Subject: Overbed table for wards and care homes

Hello,

We supply furniture to hospitals and care homes. We need an overbed table on castors, with a fold-down side leaf and a vanity drawer. Patients eat, read and wash at it in bed or in a recliner, and staff move it several times a day. We expect to make 2,000 a year, and parts and labour should come to about 160 euros.

It stands beside the bed with its base underneath. Our lowest beds leave 55 mm above the floor. The surface must reach at least 600 mm in over the mattress. It should come down to match our 720 mm dining tables, go up to 1,100 mm for a raised bed, and hold wherever it is left. Weak hands use it: allow 10 N to release it, and 70 N to push the empty table down beside the release. If a bed is raised into it, it should give way upwards.

The main surface needs 700 x 360 mm of flat area, carries 40 kg spread over it and keeps in a spilt litre. The leaf should be at least 300 mm long, carry 8 kg anywhere and hold two beakers with 55 mm feet. With the leaf down, the table may be 1,000 mm long. The drawer takes 2 kg, opens at least 150 mm to either side, and has a mirror of at least 180 x 60 mm.

Our clip-on hooks grip an upright dovetail 14 mm wide at its face, 11 mm at its root and 3 mm high. We want one on each side. The table should weigh no more than 19 kg, as one person lifts it over thresholds. It is wiped with disinfectant daily.

Our works has wood and upholstery shops, tube and sheet-metal work, machining, welding and painting. Regular suppliers provide castings, glass, mouldings, laminates, extrusions, drives and hardware.

Regards

## Design

**What the bed and the patient ask**

The load hangs to one side. I design for 445 N spread over the main top and 90 N on the leaf, a little above the 40 kg and 8 kg asked. The top is 813 mm long and its middle lies 316 mm from the column, so the column sees 445 x 0.316 = 141 Nm. The moving parts weigh about 12.9 kg (estimated) and add up to 17 Nm, with the leaf folded. That 158 Nm runs through every joint down to the floor. For mass I write 18.6 kg into the spec as the goal.

**One column outside the bed, and a base that slips under it**

A column at each end would be stiffer, but the bed is in the way of one of them. So there is one column, with a U-shaped base whose legs run under the bed.

Legs of 25 mm tube on top of 35 mm castors would stand 60 mm high before any swivel is counted, which is over the 55 mm gap. Instead each leg is a 3 mm steel channel, open below, with the castors close under its web, where the flanges are cut back. The base is 49 mm high. Castor centres 768 mm apart keep the middle of the top well inside the wheels.

An 8 mm cross plate joins the legs and carries the column. Thickness matters here because the plate twists, and each degree of twist lowers the free end by 13 mm.

**A lift for weak hands**

A motorised column would take a large share of 160 euros. A crank on a 5 mm pitch screw needs 81 turns for the travel. A locking gas spring needs one lever and holds at any height.

The stroke of 407 mm takes the rim from 711 to 1,118 mm. The spring pushes with 160 N fully out and 177 N fully in, against 127 N of moving weight. The bare top therefore rises by itself, and an estimated 45 to 53 N over the column pushes it down, before the drag of the spring's seals. A twin-tube spring is chosen because its force changes so little over the stroke.

The release pin may need 50 N. The lever presses it 12 mm from its pivot and reaches 100 mm the other way, so the hand gives 50 x 12 / 100 = 6 N at the tip.

The locked spring lets the top rise once the net upward force passes 70 N. At the lowest height the gas already gives 177 - 127 = 50 N, so a bed needs to add about 20 N plus friction.

**Keeping an overhung column from jamming**

The outer tube is 570 mm long. At the lowest setting it comes down to 28 mm above the cross plate, which leaves room for a finger. At full height the two bearing points in the column are then 138 mm apart, so each carries 158 / 0.138 = 1.1 kN. A tube 54 mm shorter would leave 84 mm and 1.9 kN. With plain acetal glides at both points, at a friction coefficient of about 0.16, a push at mid-top would lose 2 x 0.16 x 316 / 138 = 0.73 of itself, and a push beyond 138 / (2 x 0.16) = 431 mm would lock the column.

So the upper point is a pair of 6200 ball bearings that roll on tracks inside the outer tube. The lower one is a PTFE pad on the inner tube's round nose. With 0.10 for the pad and 0.01 for the rollers, the loss at mid-top falls to 0.25. The pad sees 1,140 N on 21 x 16 mm, or 3.4 MPa.

Moulded acetal pieces locate the pads and guide sideways. A gib with two set screws takes up twist and, later, wear.

**A top without seams, and a leaf that folds past the lever**

A moulded plastic top this size needs a costly tool for 2,000 a year, and a flat board with edging has a joint just where water collects. I rout a 6 mm well into 22 mm MDF and press one 0.5 mm PVC foil over well, rim and edges. The floor of about 0.31 m² holds 1.9 litres when level.

A folded steel arm carries the top as far as the drawer. Beyond it the board overhangs by 384 mm. Under the even load that gives 40 Nm on 432 x 16 mm of MDF, or 2.2 MPa.

The leaf is 343 mm long with two recesses 59 mm wide. Hinges alone would have to hold 35 Nm when the load stands at the leaf's outer edge. A telescopic stay, acting 86 mm from the hinge line, takes it as about 410 N of thrust. A sprung button locks the stay at level. The hinges' friction bears about half of the leaf's weight, so the leaf does not fall freely when the button is pressed. A notch in the leaf's inner edge lets a hand reach the height lever with the leaf up or down.

**A drawer for both sides of the bed**

The tray runs right across the top in two plastic guides and draws out 184 mm either way. Ribs on its deck run close under the top and stop it tipping. Thumb screws form the end stops; with one removed, the tray comes out for washing. The 210 x 76 mm mirror sits under a hinged lid, which leans on the table's edge when open.

**Making 2,000 a year**

- The column tubes are aluminium extrusions. One die gives the dovetail rails, pad seats, roller tracks and screw ports, which a welded tube would need as separate pieces. Walls stay at about 2.5 mm or more and corners are rounded.
- Legs, arm, lever and brackets are laser-cut and folded, with holes kept off the bends. The base is welded, then powder coated.
- The stay is sawn from stock sections that nest.
- Tray, mirror frame, tube cap and upper glide are injection moulded, with draft and even walls. The drawer guides are extruded.
- Pads and gib are cut from sheet.
- Gas spring, castors, bearings, hinges, pins and screws are bought, and their seats follow standard sizes.

**Putting it together**

1. Weld and coat the base, then screw in the castors.
2. Pin the gas spring into the inner tube. Slip on the cap, then fit the rollers and the upper glide, whose cheeks shut the axle in.
3. Screw this post to the base, place pads and gib, lower the outer tube and screw up the cap.
4. Lay on the arm, screw the spring's rod into the head plate, and fit the four column screws, the lock nut and the lever.
5. Build top, leaf, hinges and guides upside down, then screw the top to the arm.
6. Slide in the tray, fit its stops, and pin the stay last.

**Checking against the brief**

- Base under 55 mm: met, 49 mm.
- Reach of 600 mm: met, 672 mm from the column's face.
- Use in a recliner: not shown. The buyer has to name the chair's gap above the floor and its armrest height; the base needs 49 mm, and the drawer's underside comes down to 631 mm.
- Height 720 to 1,100 mm: met, 711 to 1,118 mm.
- Holding at any height: met upwards, as the gas's surplus of at most 50 N stays below the 70 N that moves the locked spring. Downwards, with top, leaf and drawer loaded, the lock must bear 392 + 78 + 20 + 127 - 160 = 457 N, which the spring's maker has to confirm.
- Release within 10 N: met, about 7 N with the lever's own weight.
- Push within 70 N: to be tested with the throttle named below, as its drag and that of the seals are unknown.
- Giving way to a rising bed: missed near full height, where it could crush a patient. A lift far from the column meets more friction: it loads two PTFE pads, not the rollers, and locks the column beyond 138 / (2 x 0.10) = 690 mm, short of the free end at 723 mm. With the shorter tube it would lock beyond 420 mm, short of the drawer's middle, where a lift now loses 2 x 0.10 x 500 / 138 = 0.72 of itself. Rollers must replace the upper pad, until a lift at the free end passes a test. Their track inside the outer tube's bow and their room beside the spring's rod have to be worked out. The model below lacks these rollers, and must not be released without them.
- Flat area: met, about 760 x 400 mm.
- 40 kg: the board's 2.2 MPa is about an eighth of the 18 MPa that MDF of this thickness stands. The stresses in legs, welds and column screws are still to be worked out, and creep of the PTFE pad and marking of the roller tracks are to be tested.
- One litre: to be tried at full height with a meal on the top. There the nose pad's 0.4 mm of play tilts the top by 0.4 x 786 / 138 = 2.3 mm along the well. A 4.5 mm well would keep 0.31 x (4.5 - 2.3 / 2) = 1.0 litre, with nothing left for the bending of base and column. The 6 mm well keeps 0.31 x (6 - 2.3 / 2) = 1.5 litres, less what that bending costs.
- Leaf length and beakers: met, 343 mm and 59 mm recesses.
- 8 kg on the leaf: it does not tip the table (27 Nm against about 45 Nm, or an estimated 34 Nm once the mass is saved). The catch and the stay's brackets have yet to be calculated for the 410 N of thrust. Twist from a load on a corner is to be tested.
- Length with the leaf down: met, about 880 mm with the castors swung out.
- Drawer travel and mirror: met, 184 mm and 210 x 76 mm. The 2 kg is to be tested.
- Dovetail rails: met, one on each side, 14 mm wide at the face, 11 mm at the root and 3 mm high.
- Mass of 19 kg: missed. I estimate 22.5 kg; the steel base and arm, the gas spring and the MDF weigh most. Boards a third lighter and an aluminium arm save only about 6.5 / 3 + 1.7 x 0.65 = 3.3 kg, so a folded box, which also twists less, must replace the 3.1 kg cross plate to reach 3.5 kg and what the rollers for a lift add. The lighter top needs a weaker spring to keep the push down within 70 N. Still to be worked out are the hold of screws in the lighter board, the arm's web where the column's 158 Nm enters it, and the box's section under the column. The model has none of these savings.
- Disinfectant: to be tested. The foil stops 0.2 mm above the board's underside and leaves a thin bare line, where wet MDF would swell. A lacquer must seal it, which isn't in the model yet. Alcohol can craze the acrylic mirror, so that needs a hard-coated sheet.
- 160 euros: not costed; parts and labour must be priced before release. The gas spring, folded sheet, stock sections and foiled MDF serve it.

The main weak spot is the short overlap of the tubes. A push at the free end near full height loses 0.11 x 723 / 138 = 0.58 of itself, so the top must be pushed near the column. The outer tube has no room to grow further down. A loaded top needs help to rise. Without a throttle it would drop when the lever is pressed, with up to 392 + 78 + 20 + 127 - 160 = 457 N, so the spring has one that works only on the way down and leaves the way up free for a rising bed. How slowly 50 kg sinks is to be tested. The mirror serves one side until the tray is turned round.

Whoever leans on the table while it is free to roll can fall, so the castors have brakes. One braked type serves all four corners, and the two by the column are the ones to set. The pedals reach 51 mm from the swivel's axis and clear the legs' flanges, which begin at 57 mm. Pushing the table in to the bed swings them out past the legs' ends, where a toe reaches them.

design.py (build123d, millimetres) builds the pieces and their assembly, and ends with product, the parts list, where each made piece names the folder of its shop programs. Its other words: bodies: what moves as one, the first standing still; joins: how the copies of a body hold; joints: a tree, each at 0 in the pose drawn; after: joints that move first; holds_by: the pair that keeps a setting, or hand, or load; stops: copies that meet at the end of a range; loops: pins that close a linkage; couples: gears, screws, belts and cables; followers: pushed along until they touch; rolls: how it runs on the floor; springs: their two ends; order: each copy with the way it comes from, and how far; show: about six seconds of the product at work; along: threaded on before the wire is fixed; carries: the load of its use; yearly: how many are made in a year; spec: the ratings, loads, sizes and flows of such a product; aside: pushed off its place meanwhile. Part 1 of 2:

FILE: design.py
"""Overbed table with gas-spring column, drop leaf and vanity drawer. The column's axis is x = y = 0."""
from math import atan2, cos, degrees, radians, sin, tan

from build123d import *


HEIGHT, LOWEST, HIGHEST = 1067, 711, 1118  # of the top's rim
SHEET, BEND_R = 3, 3

# Base
BASE_W, BASE_H = 483, 49
LEG_L, LEG_W, LEG_H, LEG_R, LEG_X = 800, 64, 24, 6, -276
LEG_BOW, LEG_LIP, FLANGE_L, NOTCH_SLOPE = 5, 10, 668, 5  # the bowed ends stop at the bends
HANG_D, HANG_X, HANG_DROP = 4, -326, 17  # holes to hang the base by for coating
LEG_Y = (BASE_W - LEG_W) / 2
PLATE_T, PLATE_TOP, PLATE_W = 8, 45, BASE_W - 2 * LEG_W
PLATE_BACK, PLATE_THROAT, PLATE_HORN = 40, -85, -123
CASTOR_PITCH, WHEEL_D, WHEEL_W, WHEEL_GAP, TRAIL = 768, 35, 10, 16, 13
PEDAL_OUT, PEDAL_L, PEDAL_W, PEDAL_T, PEDAL_Z = 50, 18, 24, 4, 22  # the brake's pedal swivels clear of the legs' flanges
WELD_NUT_H, WELD_FLANGE_D, STEM_L = 10, 22.5, 8  # ISO 21670 M8

# Column
WALL, DIE_R = 2.5, 0.5
NOSE_WALL, BOW_WALL = 3.5, 5  # the walls that the pads press under load
INNER_L, INNER_X, INNER_Y, INNER_R = 597, 42, 60, 3
NOSE_X, NOSE_D, SPINE_X, SPINE_W = -21, 42, 26, 30
OUTER_L, OUTER_X, OUTER_Y, OUTER_R = 570, 68, 78, 6  # at the lowest setting the cap's screws stay 28 above the cross plate
BOW_X, BOW_W = -51, 63
SEAT_X, LAND_W, TRACK_X, TRACK_Y = -41.5, 39, 28, 16  # inside the outer tube: nose pad's seat, side lands, roller tracks
RAIL_W, RAIL_ROOT, RAIL_SLOT, RAIL_DEPTH, RAIL_SCREW_Z = 14, 11, 4, 3, 26  # accessory rails
PORT_D, PORT_BOSS, PORT_SLOT, PORT_THREAD, PORT_DEPTH, M6_CLEAR = 3.3, 10, 2, 20, 24, 6.6  # screw ports
INNER_PORTS = [(x, y) for x in (-15, 15) for y in (-24, 24)]
OUTER_PORTS = [(x, y) for x in (-28, 28) for y in (-33, 33)]
GLIDE_PORTS = INNER_PORTS[:2]
FOOT_PIN_D, FOOT_PIN_Z, PIN_D, PIN_PLAY = 8, 16, 6, 0.2

# Guidance: the top's overhang bears on two rollers in the inner tube's head and on a PTFE pad in the outer tube's mouth
GLIDE_H, GLIDE_T, GLIDE_PLAY, GLIDE_RELIEF, GLIDE_DRAFT, CHEEK_W = 22, 3, 0.25, 0.7, 0.3, 36
PAD_T, PAD_H, PAD_W, PAD_ARC, PAD_PLAY = 3, 16, 20, 60, 0.2
GIB_T, GIB_PLAY, GIB_XS, GIB_Z, GIB_SCREW_L = 2.5, 0.04, (-15, 15), PAD_H / 2, 6  # two screws set a gib against the cap's cheek and take up the twist
ROLLER_D, ROLLER_W, ROLLER_RING, ROLLER_DROP, AXLE_D, AXLE_HOLE, SHIM_T = 30, 9, 16.4, 9, 10, 10.1, 2  # bearings 6200
BAY_X, BAY_H, BAY_R, ROOF_X = 8, 32, 6.5, -7  # the rollers' room in the inner tube and the upper glide

# Gas spring 10/40, twin tube: oil under the piston locks it, and the gas in the jacket round the cylinder keeps its force nearly even
GAS_D, GAS_BORE, GAS_L, GAS_FOOT, GAS_FLOOR, EYE_W, SPACER_L = 40, 20, 556, 12, 17, 14, 20  # from its eye
ROD_D, PISTON_L, NUT_H, VALVE_D, VALVE_STROKE = 10, 15, 5, 4, 2  # rod M10x1; the valve opens in the first millimetre

# Support arm and release lever
ARM_FRONT, ARM_BACK, ARM_W, ARM_H, ARM_BRIM = -339, 57, 92, 39, 20  # it runs up to the drawer
TAIL_X, TAIL_W, TAIL_DROP, TAIL_R, ROD_CLEAR = 66, 76, 17, 8, 11
ARM_SCREWS = [(x, y) for x in (-325, -140, 40) for y in (-58, 58)]
WINDOW_D, WINDOWS = 60, [(x, 0) for x in (-280, -205, -130)]  # lighten the web
HEAD_L, HEAD_W, HEAD_T, HEAD_R = 72, ARM_W - 2 * (SHEET + BEND_R), 5, 4  # the head plate clamps the web from bend to bend
LEVER_X, LEVER_DROP, LEVER_TILT = 12, 12, 14  # pivot and nose
LEVER_T, LEVER_NOSE, LEVER_TIP, LEVER_W, LEVER_R, EAR_L, EAR_UP = 4, -22, 100, 56, 10, 20, 7
LASH_D, LASH_X, LASH_OUT = 8, -10, 1.5  # a screw in the lever's nose is set 0.5 clear of the valve pin
LEVER_SPAN = ARM_W - 2 * SHEET - 1

# Top and leaf: MDF, melamine-faced below, under a pressed foil
BOARD_T, FOIL_T, FOIL_TRIM, TOP_L, TOP_W, TOP_END = 22, 0.5, 0.2, 813, 432, 90
TOP_BOW, BOW_R, CORNER_R, EDGE_R = 28, 40, 30, 3
RIM_W, WELL_DEPTH, COVE_R = 13, 6, 1.5
LEAF_L, LEAF_GAP, LEAF_R, FOLD, LEAF_RISE = 343, 2, 40, 92, 2.4
CUP_D, CUP_DEPTH, CUPS = 60, 14, [(60, -160), (60, 160)]
NOTCH_W, NOTCH_L, NOTCH_R = 126, 70, 48
SCREW_D, SCREW_L, SCREW_CLEAR, SCREW_HEAD = 4.2, 16, 4.5, 8
PILOT_D, PILOT_DEPTH, LEAF_PILOT_DEPTH = 3, 14, 15
HINGE_YS, HINGE_W, HINGE_L, HINGE_T, KNUCKLE_D = (-95, 95), 34, 48, 2.5, 9  # their friction lets the leaf down gently
HINGE_HOLES = [(16, -10), (16, 10), (35, 0)]
BUMPER_X, BUMPER_D, BUMPER_H = 295, 20, 12

# Stay
STAY_FOOT, STAY_HEAD, STAY_END, STAY_WALL = 294, 85, 10, 1.5  # up the outer tube; out along the leaf
SLEEVE_W, SLEEVE_T, SLEEVE_L, SLEEVE_R, BAR_W, BAR_T = 32, 16, 208, 2, 28, 12
CATCH_Z, CATCH_D, CATCH_HOLE, CATCH_PROUD, DOT_D, DOT_Z = 116, 14, 14.5, 0.5, 3, 233  # the button is pressed to fold the leaf
HOUSING_D, HOUSING_WALL, BUTTON_D, BUTTON_BORE, BUTTON_FACE, CATCH_STROKE = 20, 2, 15.6, 11, 3, 2.5
COIL_D, COIL_WIRE, COIL_FREE = 10, 0.8, 17
BRACKET_T, BRACKET_R, BRACKET_W, BRACKET_H, BRACKET_FROM, BRACKET_TO = 2, 2, 20, 22, -9, 42
BRACKET_HOLES, BRACKET_SHOULDER, WASHER_T = [(16, 12), (34, 12)], 10, 1.6

# Vanity drawer
DRAWER_X, GUIDE_SPAN, GUIDE_L, GUIDE_H, GUIDE_LIP, GUIDE_BRIM = -500, 284, 400, 24, 18, 16
GUIDE_SCREW_X, GUIDE_SCREW_YS, GUIDE_CLEAR = 9, (-160, 0, 160), 5
TRAY_W, TRAY_L, SKIRT_H, SKIRT_DRAFT, TUB_DRAFT, TUB_R = 277, 356, 17, 1.5, 3, 3.5
GRIP_ROOT, GRIP_W, GRIP_OUT = 104, 72, 16
TUBS = [(0, -106, 222, 120, 50, 8), (0, 69, 222, 130, 50, 8), (-104, -150, 30, 26, 34, 4)]  # x, y, width, length, depth, floor radius
RIB_T, RIB_H, RUNNER_X, LUG_X, LUG_W, PULL = 1.8, 3.5, 133, 80, 24, 184
KNOB_D, KNOB_H, KNOB_THREAD = 16, 3.5, 8  # with a stop undone by hand the tray slides out, to be washed or turned round
INSERT_D, INSERT_L, INSERT_PILOT = 8, 10, 6.5
HUMP_X, HUMP_H, HUMP_L = 124, 2.8, 32
DETENT_D, DETENT_FIT, DETENT_L, BALL_D, BALL_DROP = 8, 8.1, 9, 6.5, 2.9
LID_W, LID_L, LID_H, LID_T, LID_HEEL, LID_OPEN = 219, 90, 9, 2, 4.5, 120.9  # the open mirror leans on the top's edge
LID_Y, LID_Z, REST_Y, REST_OUT, LID_PIN_D, LID_PIN_L = -56, -5, -128, 8, 3, 32
LIP_W, LIP_OUT = 40, 4  # a finger hooks under the lid's lip
MIRROR_W, MIRROR_L, MIRROR_T, MIRROR_Y = 210, 76, 2, -42

# Places that follow
STEM_SEAT = BASE_H - SHEET - WELD_NUT_H
CASTORS = [(LEG_X + x * CASTOR_PITCH / 2, y * LEG_Y) for x in (-1, 1) for y in (-1, 1)]
UNDER = HEIGHT - FOIL_T - BOARD_T
ARM_Z = UNDER - ARM_H
OUTER_Z = ARM_Z - OUTER_L
INNER_TOP = PLATE_TOP + INNER_L
TUBE_GAP = PAD_T + 2 * PAD_PLAY
BACK_WALL = OUTER_X / 2 - SPINE_X - TUBE_GAP
LAND_Y = INNER_Y / 2 + TUBE_GAP
PAD_R = NOSE_D / 2 + PAD_PLAY
NOSE_WINDOW = (180, 0.75 * INNER_X, 2 * (PAD_R + PAD_T) * sin(radians(PAD_ARC / 2)))  # turn, start, width
CAP_WINDOWS = [NOSE_WINDOW, (0, INNER_X / 2, PAD_W), (90, INNER_Y / 2 - WALL, CHEEK_W)]
BAY_W = INNER_Y - 2 * WALL
AXLE_X, AXLE_Z = TRACK_X - ROLLER_D / 2, INNER_TOP - ROLLER_DROP
ROLLER_Y = BAY_W / 2 - SHIM_T - ROLLER_W
EYE_Z = PLATE_TOP + FOOT_PIN_Z
TILT = radians(LEVER_TILT)
HEEL = BEND_R + SHEET  # the lever rests on the bend of the arm's tail
LEVER_Z = (LEVER_DROP + HEEL + (TAIL_X - HEEL - LEVER_X) * sin(TILT)) / cos(TILT) - BEND_R
ROD_TOP = ARM_Z + LEVER_Z - LEVER_DROP - LASH_OUT
ROD_L = ROD_TOP - (HEIGHT - LOWEST) - EYE_Z - GAS_FLOOR
LEAF_X = TOP_END + LEAF_GAP
HINGE_X, HINGE_Z = TOP_END + LEAF_GAP / 2, UNDER - KNUCKLE_D / 2
FOOT = Vector(OUTER_X / 2 + BRACKET_H, 0, OUTER_Z + STAY_FOOT)
HEAD = Vector(LEAF_X + STAY_HEAD, 0, UNDER - BRACKET_H)
STAY_L = (HEAD - FOOT).length
BAR_START = CATCH_Z - BAR_W / 2
HOUSING_L = BAR_T - STAY_WALL
COIL_L = (BAR_T + SLEEVE_T) / 2 - STAY_WALL + CATCH_PROUD - BUTTON_FACE
BUTTON_L = COIL_L + BUTTON_FACE - CATCH_STROKE
DECK_Z = UNDER - GUIDE_H + WALL + SKIRT_H
STOP_YS = [way * (PULL + (WALL + KNOB_D) / 2) for way in (-1, 1)]
GUIDE_SCREWS = [(DRAWER_X + way * (GUIDE_SPAN / 2 + GUIDE_SCREW_X), y) for way in (-1, 1) for y in GUIDE_SCREW_YS]
STOP_SCREWS = [(DRAWER_X - LUG_X, y) for y in STOP_YS]
TOP_HINGE_SCREWS = [(HINGE_X - x, side + y) for side in HINGE_YS for x, y in HINGE_HOLES]
LEAF_HINGE_SCREWS = [(x - LEAF_GAP / 2, side + y) for side in HINGE_YS for x, y in HINGE_HOLES]
LEAF_STAY_SCREWS = [(STAY_HEAD + x, BAR_T / 2 + 2 * WASHER_T + y) for x, y in BRACKET_HOLES]
TUBE_STAY_SCREWS = [(SLEEVE_T / 2 + WASHER_T + BRACKET_T - y, STAY_FOOT - x) for x, y in BRACKET_HOLES]  # y, z; between the roller tracks
TOP_PILOTS = ARM_SCREWS + TOP_HINGE_SCREWS + GUIDE_SCREWS
LEAF_PILOTS = LEAF_HINGE_SCREWS + LEAF_STAY_SCREWS
UP, DOWN = (Align.CENTER, Align.CENTER, Align.MIN), (Align.CENTER, Align.CENTER, Align.MAX)


def folded(points, t, r):
    """The section of a sheet of thickness t, bent at inside radius r along its middle line."""
    with BuildSketch() as section:
        with BuildLine():
            FilletPolyline(*points, radius=r + t / 2)
        trace(line_width=t)
    return section.sketch


def sharp(sketch):
    """The corners of a sketch that are not rounded yet."""
    pairs = [(a, b) for wire in sketch.wires() for edges in [wire.order_edges()] for a, b in zip(edges, [*edges[1:], edges[0]])]
    corners = [a @ 1 for a, b in pairs if (a % 1).get_angle(b % 0) > 5]
    return [v for v in sketch.vertices() if any((Vector(v) - c).length < 0.001 for c in corners)]


def make_leg():
    y, z = (LEG_W - SHEET) / 2, -SHEET / 2
    flat = LEG_W / 2 - LEG_R - SHEET
    with BuildPart() as leg:
        with BuildSketch(Plane.YZ):
            add(folded([(-y, -LEG_H), (-y, z), (y, z), (y, -LEG_H)], SHEET, LEG_R))
        extrude(amount=LEG_L / 2, both=True)
        with BuildSketch(Plane.XZ):  # the flanges are cut back for the castors to swivel
            Polygon((FLANGE_L / 2, -LEG_H), (LEG_L / 2, -LEG_H), (LEG_L / 2, -LEG_LIP), (FLANGE_L / 2 + NOTCH_SLOPE, -LEG_LIP), align=None)
            mirror(about=Plane.YZ)
        extrude(amount=LEG_W, both=True, mode=Mode.SUBTRACT)
        with BuildSketch():
            with BuildLine():
                ThreePointArc((LEG_L / 2, -flat), (LEG_L / 2 + LEG_BOW, 0), (LEG_L / 2, flat))
                Line((LEG_L / 2, flat), (LEG_L / 2, -flat))
            make_face()
            mirror(about=Plane.YZ)
        extrude(amount=-SHEET)
        with Locations(Pos(HANG_X, 0, -HANG_DROP) * Rot(X=90)):
            Cylinder(HANG_D / 2, 2 * LEG_W, mode=Mode.SUBTRACT)
    return leg.part


def make_cross_plate():
    y = PLATE_W / 2
    with BuildPart() as plate:
        with BuildSketch():
            with BuildLine():
                Polyline((PLATE_HORN, -y), (PLATE_BACK, -y), (PLATE_BACK, y), (PLATE_HORN, y))
                ThreePointArc((PLATE_HORN, y), (PLATE_THROAT, 0), (PLATE_HORN, -y))
            make_face()
            with Locations(*INNER_PORTS):
                Circle(M6_CLEAR / 2, mode=Mode.SUBTRACT)
        extrude(amount=PLATE_T)
    return plate.part


def inner_outline(grow=0):
    with BuildSketch() as outline:
        RectangleRounded(INNER_X + 2 * grow, INNER_Y + 2 * grow, INNER_R + grow)
        with Locations((NOSE_X / 2, 0)):
            SlotCenterToCenter(-NOSE_X, NOSE_D + 2 * grow)
        with Locations((SPINE_X / 2, 0)):
            RectangleRounded(SPINE_X + 2 * grow, SPINE_W + 2 * grow, INNER_R + grow)
    return outline.sketch


def outer_outline(grow=0):
    sag = -OUTER_X / 2 - BOW_X
    radius = (BOW_W**2 / 4 + sag**2) / (2 * sag)
    with BuildSketch() as outline:
        with Locations((BOW_X + radius, 0)):
            Circle(radius + grow)
        split(bisect_by=Plane.YZ.offset(OUTER_R - OUTER_X / 2), keep=Keep.BOTTOM)
        RectangleRounded(OUTER_X + 2 * grow, OUTER_Y + 2 * grow, OUTER_R + grow)
    return outline.sketch


def extrusion(outline, hollow, ports):
    """A hollow section with screw ports that open toward its axis, and rounded corners."""
    with BuildSketch() as section:
        add(outline)
        add(hollow, mode=Mode.SUBTRACT)
        with Locations(*ports):
            Circle(PORT_BOSS / 2)
            Circle(PORT_D / 2, mode=Mode.SUBTRACT)
        with Locations(*[Pos(x, y) * Rot(Z=degrees(atan2(y, x))) for x, y in ports]):
            Rectangle(PORT_BOSS / 2 + 1, PORT_SLOT, align=(Align.MAX, Align.CENTER), mode=Mode.SUBTRACT)
        fillet(sharp(section), DIE_R)
    return section.sketch


def inner_section():
    with BuildSketch() as hollow:
        add(inner_outline(-WALL))
        split(bisect_by=Plane.YZ.offset(NOSE_X - NOSE_D / 2 + NOSE_WALL))
        split(bisect_by=Plane.YZ.offset(INNER_X / 2 - WALL), keep=Keep.BOTTOM)
        RectangleRounded(2 * (SPINE_X - NOSE_WALL), SPINE_W - 2 * NOSE_WALL, 1.5)
    return extrusion(inner_outline(), hollow.sketch, INNER_PORTS)


def railed_outline():
    face, floor = OUTER_Y / 2, OUTER_Y / 2 - RAIL_DEPTH
    with BuildSketch() as outline:
        add(outer_outline())
        for x, y in ((1, 1), (-1, 1), (1, -1), (-1, -1)):  # two slots on each side leave a dovetail rail
            slot = [(RAIL_ROOT / 2, floor), (RAIL_W / 2 + RAIL_SLOT, floor), (RAIL_W / 2 + RAIL_SLOT, face), (RAIL_W / 2, face)]
            Polygon(*[(x * u, y * v) for u, v in slot][:: x * y], align=None, mode=Mode.SUBTRACT)
    return outline.sketch


def outer_section():
    wall = OUTER_Y / 2 - WALL
    with BuildSketch() as hollow:
        add(Pos(X=BOW_WALL - WALL) * outer_outline(-WALL))
        add(Pos(X=WALL - BACK_WALL) * outer_outline(-WALL), mode=Mode.INTERSECT)
        split(bisect_by=Plane.YZ.offset(SEAT_X))
        with Locations((NOSE_X, 0)):
            Circle(NOSE_D / 2 + TUBE_GAP)
        with Locations((0, wall), (0, -wall)):
            RectangleRounded(LAND_W, 2 * (wall - LAND_Y), 1, mode=Mode.SUBTRACT)
        with Locations(*[(TRACK_X, way * (TRACK_Y + wall) / 2) for way in (-1, 1)]):
            Rectangle(BACK_WALL, wall - TRACK_Y, align=(Align.MIN, Align.CENTER), mode=Mode.SUBTRACT)
    return extrusion(railed_outline(), hollow.sketch, OUTER_PORTS)


def tapped_port():
    """An M6 thread and its core hole, up from z = 0."""
    return turned((0, 0), (3, 0), (3, PORT_THREAD), (2.5, PORT_THREAD), (2.5, PORT_DEPTH), (0, PORT_DEPTH + 1.5))


def make_inner_tube():
    with BuildPart() as tube:
        extrude(inner_section(), INNER_L, dir=(0, 0, 1))
        with Locations(*INNER_PORTS):
            add(tapped_port(), mode=Mode.SUBTRACT)
        with Locations(Pos(Z=FOOT_PIN_Z) * Rot(X=90)):
            Cylinder((FOOT_PIN_D + PIN_PLAY) / 2, INNER_Y, mode=Mode.SUBTRACT)
        with BuildSketch(Plane.YZ.offset(BAY_X)):
            with Locations((0, INNER_L)):
                RectangleRounded(BAY_W, 2 * BAY_H, BAY_R)
        extrude(amount=SPINE_X, mode=Mode.SUBTRACT)
        with Locations(Pos(AXLE_X, 0, INNER_L - ROLLER_DROP) * Rot(X=90)):
            Cylinder(AXLE_HOLE / 2, INNER_Y, mode=Mode.SUBTRACT)
    return tube.part


def make_outer_tube():
    with BuildPart() as tube:
        extrude(outer_section(), OUTER_L, dir=(0, 0, 1))
        with Locations(*[Pos(x, y, OUTER_L) * Rot(X=180) for x, y in OUTER_PORTS]):
            add(tapped_port(), mode=Mode.SUBTRACT)
        with Locations(Pos(Z=RAIL_SCREW_Z) * Rot(X=90)):
            Cylinder(1.5, OUTER_Y, mode=Mode.SUBTRACT)
        with Locations(*[Pos(OUTER_X / 2, y, z) * Rot(Y=90) for y, z in TUBE_STAY_SCREWS]):
            Cylinder(2, 4 * WALL, mode=Mode.SUBTRACT)
        with Locations(*[Pos(x, INNER_Y / 2, GIB_Z) * Rot(X=-90) for x in GIB_XS]):
            Cylinder(2.5, OUTER_Y, align=UP, mode=Mode.SUBTRACT)
    return tube.part


def collar():
    """The drafted ring between the tubes, clear of both, up from z = 0."""
    rim, outside = Pos(Z=GLIDE_H), TUBE_GAP - GLIDE_RELIEF
    with BuildPart() as part:
        loft([inner_outline(outside), rim * inner_outline(outside - GLIDE_DRAFT)])
        loft([inner_outline(GLIDE_RELIEF), rim * inner_outline(GLIDE_RELIEF + GLIDE_DRAFT)], mode=Mode.SUBTRACT)
    return part.part


def cheek(way, inside, outside):
    """A flat bearing face at one side, up from z = 0, with this play toward each tube."""
    with BuildPart() as part:
        with BuildSketch():
            with Locations((0, way * (INNER_Y / 2 + inside + LAND_Y - outside) / 2)):
                Rectangle(CHEEK_W, TUBE_GAP - inside - outside)
        extrude(amount=GLIDE_H, taper=0.6)
    return part.part


def window(turn, start, width):
    """The room for a pad in the collar, up from z = 0."""
    with BuildPart() as part:
        with Locations(Rot(Z=turn) * Pos(X=start)):
            Box(OUTER_X, width + 2 * PAD_PLAY, PAD_H + PAD_PLAY, align=(Align.MIN, Align.CENTER, Align.MIN))
    return part.part

def make_tube_cap():
    with BuildPart() as cap:
        with BuildSketch():
            add(railed_outline())
            add(inner_outline(GLIDE_RELIEF), mode=Mode.SUBTRACT)
        extrude(amount=-GLIDE_T)
        add([collar(), cheek(-1, GIB_PLAY, 0)])
        add([window(*size) for size in CAP_WINDOWS], mode=Mode.SUBTRACT)
        with Locations(*OUTER_PORTS):
            Hole(SCREW_CLEAR / 2)
    return cap.part


def make_upper_glide():
    with BuildPart() as part:
        with BuildSketch():
            add(inner_outline(TUBE_GAP - 2 * GLIDE_PLAY))
            Rectangle(CHEEK_W, 2 * (LAND_Y - GLIDE_PLAY))
            with Locations((ROOF_X, 0)):
                RectangleRounded(OUTER_X, BAY_W, BAY_R, align=(Align.MIN, Align.CENTER), mode=Mode.SUBTRACT)
        extrude(amount=GLIDE_T)
        add([collar(), cheek(-1, 0, GLIDE_PLAY), cheek(1, 0, GLIDE_PLAY)], rotation=(180, 0, 0))
        add(window(*NOSE_WINDOW), rotation=(180, 0, 0), mode=Mode.SUBTRACT)
        split(bisect_by=Plane((CHEEK_W / 2 - 0.5, 0, 0), z_dir=(1, 0, -0.02)), keep=Keep.BOTTOM)
        with Locations(*GLIDE_PORTS):
            Hole(SCREW_CLEAR / 2)
    return part.part


def make_gib():
    with BuildPart() as gib:
        Box(CHEEK_W, PAD_H, GIB_T, align=UP)
    return gib.part


def make_nose_pad():
    with BuildPart() as pad:
        with BuildSketch(Plane.XZ):
            with Locations((PAD_R, 0)):
                Rectangle(PAD_T, PAD_H, align=Align.MIN)
        revolve(axis=Axis.Z, revolution_arc=PAD_ARC)
    return pad.part


def make_back_pad():
    with BuildPart() as pad:
        Box(PAD_H, PAD_W, PAD_T, align=UP)
    return pad.part


def make_head_plate():
    with BuildPart() as plate:
        with BuildSketch():
            RectangleRounded(HEAD_L, HEAD_W, HEAD_R)
        extrude(amount=HEAD_T)
        Hole(ROD_D / 2)
        with Locations(*OUTER_PORTS):
            Hole(M6_CLEAR / 2)
    return plate.part

def make_support_arm():
    y, low, high, brim = (ARM_W - SHEET) / 2, SHEET / 2, ARM_H - SHEET / 2, ARM_W / 2 + ARM_BRIM
    with BuildPart() as arm:
        with BuildSketch(Plane.YZ.offset(ARM_FRONT)):
            add(folded([(-brim, high), (-y, high), (-y, low), (y, low), (y, high), (brim, high)], SHEET, BEND_R))
        extrude(amount=ARM_BACK - ARM_FRONT)
        with BuildSketch(Plane.XZ):
            add(folded([(ARM_BACK, low), (TAIL_X - low, low), (TAIL_X - low, -TAIL_DROP)], SHEET, BEND_R))
        extrude(amount=TAIL_W / 2, both=True)
        fillet(arm.edges().filter_by(Axis.X).group_by(Axis.Z)[0], TAIL_R)
        Hole(ROD_CLEAR / 2)
        with Locations(*WINDOWS):
            Hole(WINDOW_D / 2)
        with Locations(*OUTER_PORTS):
            Hole(M6_CLEAR / 2)
        with Locations(*ARM_SCREWS):
            Hole(SCREW_CLEAR / 2)
        with Locations(Pos(LEVER_X, 0, LEVER_Z) * Rot(X=90)):
            Hole((PIN_D + PIN_PLAY) / 2)
    return arm.part


def make_release_lever():
    y, z = (LEVER_SPAN - LEVER_T) / 2, LEVER_T / 2 - LEVER_DROP
    with BuildPart() as lever:
        with BuildSketch(Plane.YZ):
            add(folded([(-y, EAR_UP), (-y, z), (y, z), (y, EAR_UP)], LEVER_T, LEVER_T))
        extrude(amount=EAR_L / 2, both=True)
        with BuildSketch(Plane.XY.offset(-LEVER_DROP)):
            with Locations((LEVER_NOSE, 0)):
                RectangleRounded(LEVER_TIP - LEVER_NOSE, LEVER_W, LEVER_R, align=(Align.MIN, Align.CENTER))
        extrude(amount=LEVER_T)
        with Locations(Rot(X=90)):
            Hole((PIN_D + PIN_PLAY) / 2)
        with Locations((LASH_X, 0)):
            Hole(LASH_D / 2)
    return lever.part


def top_outline():
    tip, y = TOP_END - TOP_L, TOP_W / 2
    with BuildSketch() as outline:
        with BuildLine():
            Polyline((tip + TOP_BOW, -y), (TOP_END, -y), (TOP_END, y), (tip + TOP_BOW, y))
            ThreePointArc((tip + TOP_BOW, y), (tip, 0), (tip + TOP_BOW, -y))
        make_face()
        fillet(outline.vertices().group_by(Axis.X)[0], BOW_R)
        fillet(outline.vertices().group_by(Axis.X)[-1], CORNER_R)
    return outline.sketch


def top_board(skin=0):
    with BuildPart() as board:
        with BuildSketch():
            add(top_outline())
            if skin:
                offset(amount=skin)
        extrude(amount=BOARD_T + skin)
        with BuildSketch(Plane.XY.offset(BOARD_T + skin)):
            offset(top_outline(), -RIM_W - skin)
        extrude(amount=-WELL_DEPTH, mode=Mode.SUBTRACT)
        fillet(board.edges().group_by(Axis.Z)[-3], COVE_R - skin)
        fillet(board.edges().group_by(Axis.Z)[-1], EDGE_R + skin - 0.01)
    return board.part


def make_top():
    with BuildPart() as top:
        add(top_board())
        with Locations(*TOP_PILOTS):
            Cylinder(PILOT_D / 2, PILOT_DEPTH, align=UP, mode=Mode.SUBTRACT)
        with Locations(*STOP_SCREWS):
            Cylinder(INSERT_PILOT / 2, INSERT_L + 2, align=UP, mode=Mode.SUBTRACT)
        with Locations((DRAWER_X + HUMP_X, 0)):
            Cylinder(DETENT_FIT / 2, DETENT_L, align=UP, mode=Mode.SUBTRACT)
    return top.part


def make_top_foil():
    with BuildPart() as foil:
        add(top_board(FOIL_T))
        add(top_board(), mode=Mode.SUBTRACT)
        split(bisect_by=Plane.XY.offset(FOIL_TRIM))
    return foil.part


def leaf_outline(skin=0):
    with BuildSketch() as outline:
        RectangleRounded(LEAF_L, TOP_W, LEAF_R, align=(Align.MIN, Align.CENTER))
        RectangleRounded(2 * NOTCH_L, NOTCH_W, NOTCH_R, mode=Mode.SUBTRACT)  # a hand reaches the lever through it
        fillet([v for v in outline.vertices().group_by(Axis.X)[0] if abs(v.Y) < NOTCH_W], 2 * EDGE_R)
        if skin:
            offset(amount=skin)
    return outline.sketch


def leaf_board(skin=0):
    face = BOARD_T + skin
    with BuildPart() as board:
        extrude(leaf_outline(skin), face)
        with Locations(*[(x, y, face) for x, y in CUPS]):
            Hole(CUP_D / 2 - skin, CUP_DEPTH)
        fillet(board.edges().filter_by_position(Axis.Z, face - CUP_DEPTH - 0.1, face - CUP_DEPTH + 0.1), COVE_R - skin)
        fillet(board.edges().group_by(Axis.Z)[-1], EDGE_R + skin)
    return board.part


def make_leaf():
    with BuildPart() as leaf:
        add(leaf_board())
        with Locations(*LEAF_PILOTS):
            Cylinder(PILOT_D / 2, LEAF_PILOT_DEPTH, align=UP, mode=Mode.SUBTRACT)
    return leaf.part


def make_leaf_foil():
    with BuildPart() as foil:
        add(leaf_board(FOIL_T))
        add(leaf_board(), mode=Mode.SUBTRACT)
        split(bisect_by=Plane.XY.offset(FOIL_TRIM))
    return foil.part


def make_stay_sleeve():
    with BuildPart() as sleeve:
        with BuildSketch(Plane.XY.offset(-STAY_END)):
            RectangleRounded(SLEEVE_W, SLEEVE_T, SLEEVE_R)
            offset(amount=-STAY_WALL, mode=Mode.SUBTRACT)
        extrude(amount=SLEEVE_L)
        with Locations(Rot(X=90)):
            Hole((PIN_D + PIN_PLAY) / 2)
        with Locations(Pos(Z=CATCH_Z) * Rot(X=90)):
            Cylinder(CATCH_HOLE / 2, SLEEVE_T, align=UP, mode=Mode.SUBTRACT)
    return sleeve.part


def make_stay_bar():
    with BuildPart() as bar:
        with BuildSketch(Plane.XY.offset(BAR_START)):
            Rectangle(BAR_W, BAR_T)
            with Locations((0, STAY_WALL)):
                Rectangle(BAR_W - 2 * STAY_WALL, BAR_T, mode=Mode.SUBTRACT)
        extrude(amount=STAY_L + STAY_END - BAR_START)
        for z, d in ((STAY_L, PIN_D + PIN_PLAY), (DOT_Z, DOT_D)):
            with Locations(Pos(Z=z) * Rot(X=90)):
                Hole(d / 2)
    return bar.part


def ring(outside, inside, height):
    with BuildPart() as part:
        Cylinder(outside / 2, height, align=UP)
        Hole(inside / 2)
    return part.part


def make_catch_housing():
    return ring(HOUSING_D, HOUSING_D - 2 * HOUSING_WALL, HOUSING_L)


def make_catch_spring():
    return ring(COIL_D, COIL_D - 2 * COIL_WIRE, COIL_L)


def make_catch_button():
    with BuildPart() as button:
        Cylinder(CATCH_D / 2, BUTTON_L, align=UP)
        chamfer(button.edges().sort_by(Axis.Z)[-1], CATCH_PROUD)
        Cylinder(BUTTON_D / 2, BUTTON_L - STAY_WALL - CATCH_PROUD, align=UP)
        Cylinder(BUTTON_BORE / 2, BUTTON_L - BUTTON_FACE, align=UP, mode=Mode.SUBTRACT)
    return button.part


def bracket_ear():
    """Seen along the pivot, which is the origin; the foot lies at y = BRACKET_H."""
    shoulder = BRACKET_H - BRACKET_SHOULDER
    with BuildSketch() as ear:
        Polygon((BRACKET_FROM, BRACKET_H), (BRACKET_FROM, BRACKET_FROM), (-BRACKET_FROM - 2, BRACKET_FROM), (BRACKET_TO, shoulder), (BRACKET_TO, BRACKET_H), align=None)
        fillet(ear.vertices().group_by(Axis.Y)[0], 6)
        Circle((PIN_D + PIN_PLAY) / 2, mode=Mode.SUBTRACT)
    return ear.sketch


def make_stay_bracket():
    z = BRACKET_H - BRACKET_T / 2
    with BuildPart() as bracket:
        with BuildSketch(Plane.YZ.offset(BRACKET_FROM)):
            add(folded([(BRACKET_T / 2, BRACKET_FROM), (BRACKET_T / 2, z), (BRACKET_W, z)], BRACKET_T, BRACKET_R))
        extrude(amount=BRACKET_TO - BRACKET_FROM)
        with BuildSketch(Plane.XZ):
            add(bracket_ear())
        extrude(amount=BRACKET_W, both=True, mode=Mode.INTERSECT)
        with Locations(*BRACKET_HOLES):
            Hole(SCREW_CLEAR / 2)
    return bracket.part


def guide_section():
    x, low, high = -WALL / 2, WALL / 2 - GUIDE_H, -WALL / 2
    return folded([(-GUIDE_LIP, low), (x, low), (x, high), (GUIDE_BRIM, high)], WALL, 0.5)


def make_drawer_guide():
    with BuildPart() as guide:
        with BuildSketch(Plane.XZ):
            add(guide_section())
        extrude(amount=GUIDE_L / 2, both=True)
        with Locations(*[(GUIDE_SCREW_X, y) for y in GUIDE_SCREW_YS]):
            Hole(GUIDE_CLEAR / 2)
    return guide.part


def tub(x, y, width, length, depth, radius, grow):
    with BuildPart() as part:
        with BuildSketch():
            with Locations((x, y)):
                Rectangle(width + 2 * grow, length + 2 * grow)
        extrude(amount=-depth - grow, taper=TUB_DRAFT)
        fillet(part.edges().group_by(Axis.Z)[0], radius + grow)
        fillet(part.edges().group_by(Axis.Z)[-2], TUB_R + grow)
    return part.part


def tray_rim(inset=0):
    with BuildSketch(Plane.XY.offset(-SKIRT_H)) as rim:
        Rectangle(TRAY_W, TRAY_L)
        with PolarLocations(TRAY_L / 2, 2, 90):
            Polygon((0, -GRIP_ROOT / 2), (GRIP_OUT, -GRIP_W / 2), (GRIP_OUT, GRIP_W / 2), (0, GRIP_ROOT / 2), align=None)
        fillet(rim.vertices(), 4)
        if inset:
            offset(amount=-inset)
    return rim.sketch


def tray_moulding():
    deck_gap = UNDER - DECK_Z
    notch = deck_gap - BALL_DROP + BALL_D / 2 * (1 - 1 / cos(radians(30)))
    crest = (HUMP_H - notch) / tan(radians(30))
    with BuildPart() as tray:
        extrude(tray_rim(), SKIRT_H, taper=SKIRT_DRAFT)
        extrude(tray_rim(WALL), SKIRT_H - WALL, taper=SKIRT_DRAFT, mode=Mode.SUBTRACT)
        add([tub(*size, WALL) for size in TUBS])
        add([tub(*size, 0) for size in TUBS], mode=Mode.SUBTRACT)
        with BuildSketch():  # runners keep the open tray from tipping; a lug meets the stop screws
            with Locations((-RUNNER_X, 0), (RUNNER_X, 0)):
                Rectangle(RIB_T, TRAY_L - 16)
            with Locations((-LUG_X, 0), (LUG_X, 0)):
                Rectangle(LUG_W, WALL)
        extrude(amount=RIB_H, taper=1)
        with BuildSketch(Plane.YZ.offset(-HUMP_X), Plane.YZ.offset(HUMP_X)):  # the detent's ball rests between two humps
            Polygon((-HUMP_L / 2, 0), (HUMP_L / 2, 0), (crest, HUMP_H), (0, notch), (-crest, HUMP_H), align=None)
        extrude(amount=WALL / 2, both=True)
        _, _, width, _, depth, _ = TUBS[0]
        with BuildSketch(Plane.XY.offset(-depth)):  # rests for the mirror
            with Locations(*[(way * (width - REST_OUT) / 2, REST_Y) for way in (-1, 1)]):
                Rectangle(REST_OUT, WALL)
        add(extrude(amount=depth - LID_H, taper=0.6, mode=Mode.PRIVATE) & tub(*TUBS[0], WALL / 2))
    return tray.part


def make_tray():
    with BuildPart() as tray:
        add(tray_moulding())
        with Locations(Pos(0, LID_Y, LID_Z) * Rot(Y=90)):
            Hole(LID_PIN_D / 2)
    return tray.part


def finger_room():
    with BuildPart() as room:
        with BuildSketch(Plane.XY.offset(-LID_Z - LID_T)):
            with Locations((0, LID_HEEL - LID_L)):
                Rectangle(LIP_W + 2, 2 * LIP_OUT + 2)
        extrude(amount=LID_T - LID_H, taper=-5)
    return room.part


def frame_moulding():
    with BuildPart() as frame:
        for inset, height, mode in ((0, LID_H, Mode.ADD), (LID_T, LID_H - LID_T, Mode.SUBTRACT)):
            with BuildSketch(Plane.XY.offset(-LID_H - LID_Z)):
                with Locations((0, LID_HEEL - LID_L / 2)):
                    RectangleRounded(LID_W - 2 * inset, LID_L - 2 * inset, 2.6 - inset)
            extrude(amount=height, taper=1, mode=mode)
        fillet(frame.edges().group_by(Axis.Z)[-1], 1.5)
        with BuildSketch(Plane.XY.offset(-LID_Z - LID_T)):
            with Locations((0, LID_HEEL - LID_L)):
                RectangleRounded(LIP_W, 2 * LIP_OUT, 3)
        extrude(amount=LID_T, taper=1)
        add(finger_room(), mode=Mode.SUBTRACT)
    return frame.part


def make_mirror_frame():
    with BuildPart() as frame:
        add(frame_moulding())
        with Locations(Rot(Y=90)):
            Hole((LID_PIN_D + PIN_PLAY) / 2)
    return frame.part


def make_mirror():
    with BuildPart() as glass:
        with BuildSketch():
            RectangleRounded(MIRROR_W, MIRROR_L, 3)
        extrude(amount=MIRROR_T)
    return glass.part


# Bought parts
def turned(*profile):
    with BuildPart() as part:
        with BuildSketch(Plane.XZ):
            Polygon(*profile, align=None)
        revolve(axis=Axis.Z)
    return part.part


def hexagon(flats, height, bore=0):
    with BuildPart() as part:
        with BuildSketch():
            RegularPolygon(flats / 2, 6, major_radius=False)
            if bore:
                Circle(bore / 2, mode=Mode.SUBTRACT)
        extrude(amount=height)
    return part.part


def screw(d, length, head, height, point=0):
    with BuildPart() as part:
        Cylinder(head / 2, height, align=UP)
        fillet(part.edges().sort_by(Axis.Z)[-1], 0.7 * height)
        add(turned((0, -length), (0.1 * d if point else 0.4 * d, -length), (d / 2, (point or 0.1 * d) - length), (d / 2, 0), (0, 0)))
        with Locations((0, 0, height / 2)):
            add(hexagon(0.38 * head, height), mode=Mode.SUBTRACT)
    return part.part


def wood_screw():
    return turned((0, -SCREW_L), (0.15, -SCREW_L), (2, -11.2), (2, -2), (4, 0), (0, 0))


def clevis_pin(d, grip, groove, clip):
    """The head bears on z = 0; the clip's groove starts at z = -grip."""
    r, g, end = d / 2, groove / 2, -grip - clip - 0.05
    return turned((0, end - 2), (r - 0.5, end - 2), (r, end - 1.5), (r, end), (g, end), (g, -grip), (r, -grip), (r, 0), (r + 2, 0), (r + 2, 2), (0, 2))


def e_clip(groove, outside, t):
    with BuildPart() as clip:
        add(ring(outside, groove, t))
        Box(outside, 0.8 * groove, 2 * t, align=(Align.MIN, Align.CENTER, Align.CENTER), mode=Mode.SUBTRACT)
    return clip.part


def flange_nut():
    with BuildPart() as nut:
        add(hexagon(13, WELD_NUT_H, 8))
        with Locations((0, 0, WELD_NUT_H - 2)):
            add(ring(WELD_FLANGE_D, 8, 2))
    return nut.part


def castor_stem():
    seat = STEM_SEAT
    with BuildPart() as stem:
        add(turned((0, 14), (3.5, 14), (3.5, seat), (4, seat), (4, seat + STEM_L), (0, seat + STEM_L)))
        with Locations((0, 0, seat - 3)):
            add(hexagon(13, 3))
    return stem.part


def castor_fork():
    seat = STEM_SEAT - 3
    with BuildPart() as fork:
        with Locations((0, 0, seat)):
            Cylinder(WHEEL_GAP / 2 - 0.5, 24, align=DOWN)
        with Locations(Pos(TRAIL, 0, WHEEL_D / 2) * Rot(X=90)):
            Cylinder(WHEEL_D / 2 - 2, WHEEL_GAP - 0.6)
            Hole(2.6)
        with Locations((PEDAL_OUT, 0, PEDAL_Z)):
            Box(PEDAL_OUT - TRAIL, WHEEL_GAP - 2, PEDAL_T, align=(Align.MAX, Align.CENTER, Align.MIN))
            Box(PEDAL_L, PEDAL_W, PEDAL_T, align=(Align.MAX, Align.CENTER, Align.MIN))
        with Locations((0, 0, seat)):
            Cylinder(3.6, 19.5, align=DOWN, mode=Mode.SUBTRACT)
    return fork.part


def castor_wheels():
    with BuildPart() as wheels:
        with Locations(Pos(Z=WHEEL_GAP / 2), Rot(X=180) * Pos(Z=WHEEL_GAP / 2)):
            Cylinder(WHEEL_D / 2, WHEEL_W, align=UP)
        fillet(wheels.edges().filter_by(GeomType.CIRCLE), 2)
        with Locations(*[(0, 0, way * (WHEEL_GAP / 2 + WHEEL_W) - 0.6) for way in (-1, 1)]):
            add(ring(WHEEL_D - 7, WHEEL_D - 9, 1.2), mode=Mode.SUBTRACT)
        Cylinder(2.5, WHEEL_GAP)
    return wheels.part


def set_screw(d, length):
    with BuildPart() as part:
        add(turned((0, -length), (d / 2 - 0.6, -length), (d / 2, 0.6 - length), (d / 2, 0), (0, 0)))
        with Locations((0, 0, -0.4 * length)):
            add(hexagon(d / 2, length), mode=Mode.SUBTRACT)
    return part.part


def dowel(d, length):
    with BuildPart() as pin:
        Cylinder(d / 2, length, align=UP)
        chamfer(pin.edges().filter_by(GeomType.CIRCLE), 0.1 * d)
    return pin.part


def gas_tube():
    r, bore, rod, ceiling = GAS_D / 2, GAS_BORE / 2, ROD_D / 2 + 0.1, GAS_FLOOR + HIGHEST - LOWEST + PISTON_L
    with BuildPart() as tube:
        add(turned((0, 4.5), (6, 4.5), (6, GAS_FOOT), (r, GAS_FOOT), (r, GAS_L), (rod, GAS_L), (rod, ceiling), (bore, ceiling), (bore, GAS_FLOOR), (0, GAS_FLOOR)))
        with Locations(Rot(X=90)):
            Cylinder(9, EYE_W)
            Cylinder(FOOT_PIN_D / 2 + 0.05, EYE_W, mode=Mode.SUBTRACT)
    return tube.part


def gas_rod():
    r, piston, bore = ROD_D / 2, GAS_BORE / 2 - 0.1, VALVE_D / 2 + 0.05
    return turned((0, -ROD_L), (piston, -ROD_L), (piston, PISTON_L - ROD_L), (r, PISTON_L - ROD_L), (r, 0), (bore, 0), (bore, -20), (0, -20))


def gas_valve_pin():
    with BuildPart() as pin:
        Cylinder(VALVE_D / 2, 20, align=DOWN)
        fillet(pin.edges().sort_by(Axis.Z)[-1], VALVE_D / 2 - 0.01)
    return pin.part

def hinge_half(fixed):
    """Lies toward +x of the pivot; the fixed half has the outer knuckles and the pin."""
    r, w = KNUCKLE_D / 2, HINGE_W / 3
    with BuildPart() as half:
        with BuildSketch(Plane.XY.offset(r)):
            SlotOverall(2 * HINGE_L, HINGE_W)
            split(bisect_by=Plane.YZ.offset(r + 0.5))
        extrude(amount=-HINGE_T)
        for y in (-w, w) if fixed else (0,):
            with Locations(Pos(Y=y) * Rot(X=90)):
                Cylinder(r, w - 0.2)
            with Locations((0, y, r)):
                Box(r + 1, w - 0.2, HINGE_T, align=(Align.MIN, Align.CENTER, Align.MAX))
        with Locations(Rot(X=90)):
            Cylinder(2 if fixed else 2.05, HINGE_W - 1, mode=Mode.ADD if fixed else Mode.SUBTRACT)
        with Locations(*[Pos(x, y, r - HINGE_T) * Rot(X=180) for x, y in HINGE_HOLES]):
            CounterSinkHole(2.2, 4, HINGE_T, 90)
    return half.part


def detent_body():
    centre = BALL_D / 2 - BALL_DROP
    with BuildPart() as body:
        add(turned((0, -1), (4.5, -1), (4.5, 0), (DETENT_D / 2, 0), (DETENT_D / 2, DETENT_L - 1), (0, DETENT_L - 1)))
        with Locations((0, 0, centre)):
            Sphere(BALL_D / 2 + 0.04, mode=Mode.SUBTRACT)
            Cylinder(BALL_D / 2 + 0.05, BALL_D / 2 + BALL_DROP - 1, align=UP, mode=Mode.SUBTRACT)
    return body.part


def detent_ball():
    with BuildPart() as ball:
        Sphere(BALL_D / 2)
    return ball.part


if __name__ == "__main__":
    leg, guide, bracket = make_leg(), make_drawer_guide(), make_stay_bracket()
    stem, fork, wheels, weld_nut = castor_stem(), castor_fork(), castor_wheels(), flange_nut()
    m6, m4, m3, wood = screw(6, 25, 10.5, 3.3), screw(4, 8, 7.6, 2.2), screw(3, 5, 5.6, 2.4), wood_screw()
    tapping, gib_screw, insert = screw(SCREW_D, SCREW_L, SCREW_HEAD, 3.5, 3.4), set_screw(5, GIB_SCREW_L), ring(INSERT_D, 4, INSERT_L)
    knob = turned((0, -KNOB_H), (KNOB_D / 2, -KNOB_H), (KNOB_D / 2, 0), (2, 0), (2, KNOB_THREAD), (0, KNOB_THREAD))
    tyre, race, shim = ring(ROLLER_D, ROLLER_RING + 0.1, ROLLER_W), ring(ROLLER_RING, AXLE_D, ROLLER_W), ring(20, 10.5, SHIM_T)
    nose_pad, spacer = make_nose_pad(), ring(12, FOOT_PIN_D + PIN_PLAY, SPACER_L)
    clip, washer, lid_pin = e_clip(5, 11, 0.7), ring(12, 6.4, WASHER_T), Cylinder(LID_PIN_D / 2, LID_PIN_L, align=UP)
    fixed_half, moving_half = hinge_half(True), hinge_half(False)
    flip, near, far = Rot(X=180), Rot(X=90), Rot(X=-90)
    stay = Pos(FOOT) * Rot(Y=degrees(atan2(HEAD.X - FOOT.X, HEAD.Z - FOOT.Z)))
    catch = stay * Pos(0, BAR_T / 2 - STAY_WALL, CATCH_Z) * near
    lever, axle = Pos(LEVER_X, 0, ARM_Z + LEVER_Z), Pos(AXLE_X, 0, AXLE_Z)
    lid = Pos(DRAWER_X, LID_Y, DECK_Z + LID_Z)
    foot_grip, lever_grip = INNER_Y + 0.4, ARM_W + 0.8
    sleeve_grip, bar_grip = (t + WASHER_T + BRACKET_T + 0.6 for t in (SLEEVE_T, STAY_WALL + WASHER_T))
    assembly = Compound(children=[
        Pos(Z=PLATE_TOP - PLATE_T) * make_cross_plate(),  # Cross plate-1

        *[Pos(LEG_X, y, BASE_H) * leg for y in (-LEG_Y, LEG_Y)],  # Leg
        *[Pos(x, y, STEM_SEAT) * weld_nut for x, y in CASTORS],  # Weld nut
        *[Pos(x, y) * stem for x, y in CASTORS],  # Castor stem
        *[Pos(x, y) * fork for x, y in CASTORS],  # Castor fork
        *[Pos(x + TRAIL, y, WHEEL_D / 2) * near * wheels for x, y in CASTORS],  # Castor wheel
        Pos(Z=PLATE_TOP) * make_inner_tube(),  # Inner tube-1
        *[Pos(x, y, PLATE_TOP - PLATE_T) * flip * m6 for x, y in INNER_PORTS],  # Base screw, thread lock
        Pos(Z=INNER_TOP) * make_upper_glide(),  # Upper glide-1
        *[Pos(x, y, INNER_TOP + GLIDE_T) * tapping for x, y in GLIDE_PORTS],  # Glide screw
        *[Pos(NOSE_X, 0, z) * Rot(Z=180 - PAD_ARC / 2) * nose_pad for z in (OUTER_Z, INNER_TOP - PAD_H)],  # Nose pad
        Pos(SPINE_X + PAD_PLAY, 0, OUTER_Z + PAD_H / 2) * Rot(Y=90) * make_back_pad(),  # Back pad-1
        axle * Pos(Y=INNER_Y / 2) * near * dowel(AXLE_D, INNER_Y),  # Roller axle-1
        axle * Pos(Y=ROLLER_Y - 0.25) * near * ring(13, AXLE_D + PIN_PLAY, 2 * ROLLER_Y - 0.5),  # Roller spacer-1
        *[axle * side * Pos(Z=ROLLER_Y) * race for side in (near, far)],  # Roller inner ring
        *[axle * side * Pos(Z=ROLLER_Y) * tyre for side in (near, far)],  # Roller outer ring
        *[axle * side * Pos(Z=ROLLER_Y + ROLLER_W) * shim for side in (near, far)],  # Roller washer
        *[Pos(Z=EYE_Z) * side * Pos(Z=EYE_W / 2 + 0.25) * spacer for side in (near, far)],  # Foot spacer
        Pos(Z=EYE_Z) * gas_tube(),  # Gas spring tube-1
        Pos(Z=ROD_TOP) * gas_rod(),  # Gas spring rod-1
        Pos(Z=ROD_TOP + VALVE_STROKE) * gas_valve_pin(),  # Gas spring valve pin-1
        Pos(0, INNER_Y / 2, EYE_Z) * far * clevis_pin(FOOT_PIN_D, foot_grip, 7, 0.9),  # Foot pin-1
        Pos(0, INNER_Y / 2 - foot_grip, EYE_Z) * near * Rot(Z=-90) * e_clip(7, 14, 0.9),  # Foot clip-1
        Pos(Z=OUTER_Z) * make_outer_tube(),  # Outer tube-1
        Pos(Z=OUTER_Z) * make_tube_cap(),  # Tube cap-1
        *[Pos(x, y, OUTER_Z - GLIDE_T) * flip * tapping for x, y in OUTER_PORTS],  # Cap screw
        *[Pos(Z=OUTER_Z + RAIL_SCREW_Z) * side * Pos(Z=OUTER_Y / 2) * m3 for side in (near, far)],  # Rail stop screw
        Pos(0, INNER_Y / 2 + GIB_PLAY, OUTER_Z + GIB_Z) * far * make_gib(),  # Gib-1
        *[Pos(x, INNER_Y / 2 + GIB_PLAY + GIB_T + GIB_SCREW_L, OUTER_Z + GIB_Z) * far * gib_screw for x in GIB_XS],  # Gib screw, thread lock
        Pos(Z=ARM_Z) * make_support_arm(),  # Support arm-1
        Pos(Z=ARM_Z + SHEET) * make_head_plate(),  # Head plate-1
        *[Pos(x, y, ARM_Z + SHEET + HEAD_T) * m6 for x, y in OUTER_PORTS],  # Arm screw, thread lock
        Pos(Z=ARM_Z + SHEET + HEAD_T) * hexagon(16, NUT_H, ROD_D),  # Rod nut-1
        lever * Rot(Y=LEVER_TILT) * make_release_lever(),  # Release lever-1
        lever * Rot(Y=LEVER_TILT) * Pos(LASH_X, 0, 8 - LEVER_DROP - LASH_OUT) * set_screw(LASH_D, 8),  # Lash screw, thread lock-1
        lever * Pos(Y=ARM_W / 2) * far * clevis_pin(PIN_D, lever_grip, 5, 0.7),  # Lever pin-1
        lever * Pos(Y=ARM_W / 2 - lever_grip) * near * Rot(Z=180) * clip,  # Clip-1
        Pos(Z=UNDER) * make_top(),  # Top-1
        Pos(Z=UNDER) * make_top_foil(),  # Top foil-1
        *[Pos(x, y, UNDER - SHEET) * flip * tapping for x, y in ARM_SCREWS],  # Top screw
        Pos(LEAF_X, 0, UNDER) * make_leaf(),  # Leaf-1
        Pos(LEAF_X, 0, UNDER) * make_leaf_foil(),  # Leaf foil-1
        *[Pos(HINGE_X, y, HINGE_Z) * Rot(Z=180) * fixed_half for y in HINGE_YS],  # Hinge fixed half
        *[Pos(HINGE_X, y, HINGE_Z) * moving_half for y in HINGE_YS],  # Hinge moving half
        *[Pos(x, y, UNDER - HINGE_T) * flip * wood for x, y in TOP_HINGE_SCREWS],  # Hinge screw
        *[Pos(LEAF_X + x, y, UNDER - HINGE_T) * flip * wood for x, y in LEAF_HINGE_SCREWS],  # Hinge screw
        Pos(LEAF_X + BUMPER_X, 0, UNDER) * turned((0, -BUMPER_H), (8.4, -BUMPER_H), (BUMPER_D / 2, 0), (0, 0)),  # Bumper-1
        Pos(FOOT) * Pos(Y=SLEEVE_T / 2 + WASHER_T + BRACKET_T) * flip * Rot(Y=-90) * bracket,  # Stay bracket-1
        Pos(HEAD) * Pos(Y=BAR_T / 2 + 2 * WASHER_T) * bracket,  # Stay bracket-2
        *[Pos(OUTER_X / 2 + BRACKET_T, y, OUTER_Z + z) * Rot(Y=90) * m4 for y, z in TUBE_STAY_SCREWS],  # Bracket screw, thread lock
        *[Pos(LEAF_X + x, y, UNDER - BRACKET_T) * flip * tapping for x, y in LEAF_STAY_SCREWS],  # Leaf screw
        stay * make_stay_sleeve(),  # Stay sleeve-1
        stay * Rot(Z=180) * make_stay_bar(),  # Stay bar-1
        catch * make_catch_housing(),  # Catch housing-1
        catch * make_catch_spring(),  # Catch spring-1
        catch * Pos(Z=CATCH_STROKE) * make_catch_button(),  # Catch button-1
        *[Pos(at) * Pos(Y=y) * far * washer for at, y in ((FOOT, SLEEVE_T / 2), (HEAD, BAR_T / 2 + WASHER_T), (HEAD, BAR_T / 2))],  # Stay washer
        Pos(FOOT) * Pos(Y=-SLEEVE_T / 2) * near * clevis_pin(PIN_D, sleeve_grip, 5, 0.7),  # Sleeve pin-1
        Pos(FOOT) * Pos(Y=sleeve_grip - SLEEVE_T / 2) * far * Rot(Z=180) * clip,  # Clip-2
        Pos(HEAD) * Pos(Y=BAR_T / 2 - STAY_WALL) * near * clevis_pin(PIN_D, bar_grip, 5, 0.7),  # Bar pin-1
        Pos(HEAD) * Pos(Y=BAR_T / 2 - STAY_WALL + bar_grip) * far * Rot(Z=-90) * clip,  # Clip-3
        *[Pos(DRAWER_X, 0, UNDER) * Rot(Z=turn) * Pos(X=GUIDE_SPAN / 2) * guide for turn in (180, 0)],  # Drawer guide
        *[Pos(x, y, UNDER - WALL) * flip * tapping for x, y in GUIDE_SCREWS],  # Guide screw
        *[Pos(x, y, UNDER) * insert for x, y in STOP_SCREWS],  # Stop insert
        *[Pos(x, y, UNDER) * knob for x, y in STOP_SCREWS],  # Drawer stop screw
        Pos(DRAWER_X + HUMP_X, 0, UNDER) * detent_body(),  # Detent body-1
        Pos(DRAWER_X + HUMP_X, 0, UNDER - BALL_DROP + BALL_D / 2) * detent_ball(),  # Detent ball-1
        Pos(DRAWER_X, 0, DECK_Z) * make_tray(),  # Tray-1
        lid * make_mirror_frame(),  # Mirror frame-1
        lid * Pos(0, MIRROR_Y, -LID_Z - LID_T - MIRROR_T) * make_mirror(),  # Mirror-1
        *[lid * Rot(Y=turn) * Pos(Z=TRAY_W / 2 - 0.5 - LID_PIN_L) * lid_pin for turn in (-90, 90)],  # Mirror pin
    ])


def named(name, *numbers):
    return [f"{name}-{n}" for n in numbers]


def made(name, material, finish, **more):
    return {name: {"folder": name.lower().replace(" ", "_"), "material": material, "finish": finish, **more}}


def put(*copies, way=None, travel=40):
    return {"put": list(copies), **({"from": way, "travel": travel} if way else {})}


def thread(d, pitch, start, end, male=False):
    return {"male": male, "d": d, "pitch": pitch, "from": start, "to": end}


GREY, BLACK, IVORY = "#5d6670 paint", "#25272a paint", "#dedbd0 plastic"
STEEL, LEG_STEEL, ALU, ACETAL = "mild steel S235", "structural steel S355", "aluminium 6063-T6", "acetal (POM)"
CASTOR = "braked twin-wheel swivel castor 35 mm, 35 kg, pedal within 52 mm of the swivel's axis, stem M8 x 8 with locking patch"
GAS = "locking gas spring 10/40, twin tube, stroke 407, 160 N out, 177 N in, rigid in push, free rise over 70 N, throttled going in only, 1 mm release, rod M10x1"
HINGE, DETENT = "torque hinge 34 x 96, 1.2 Nm", "ball catch 8 x 9, 6 N"
CORNERS = (1, 2, 3, 4)
ALONG_STAY = list((HEAD - FOOT).normalized())
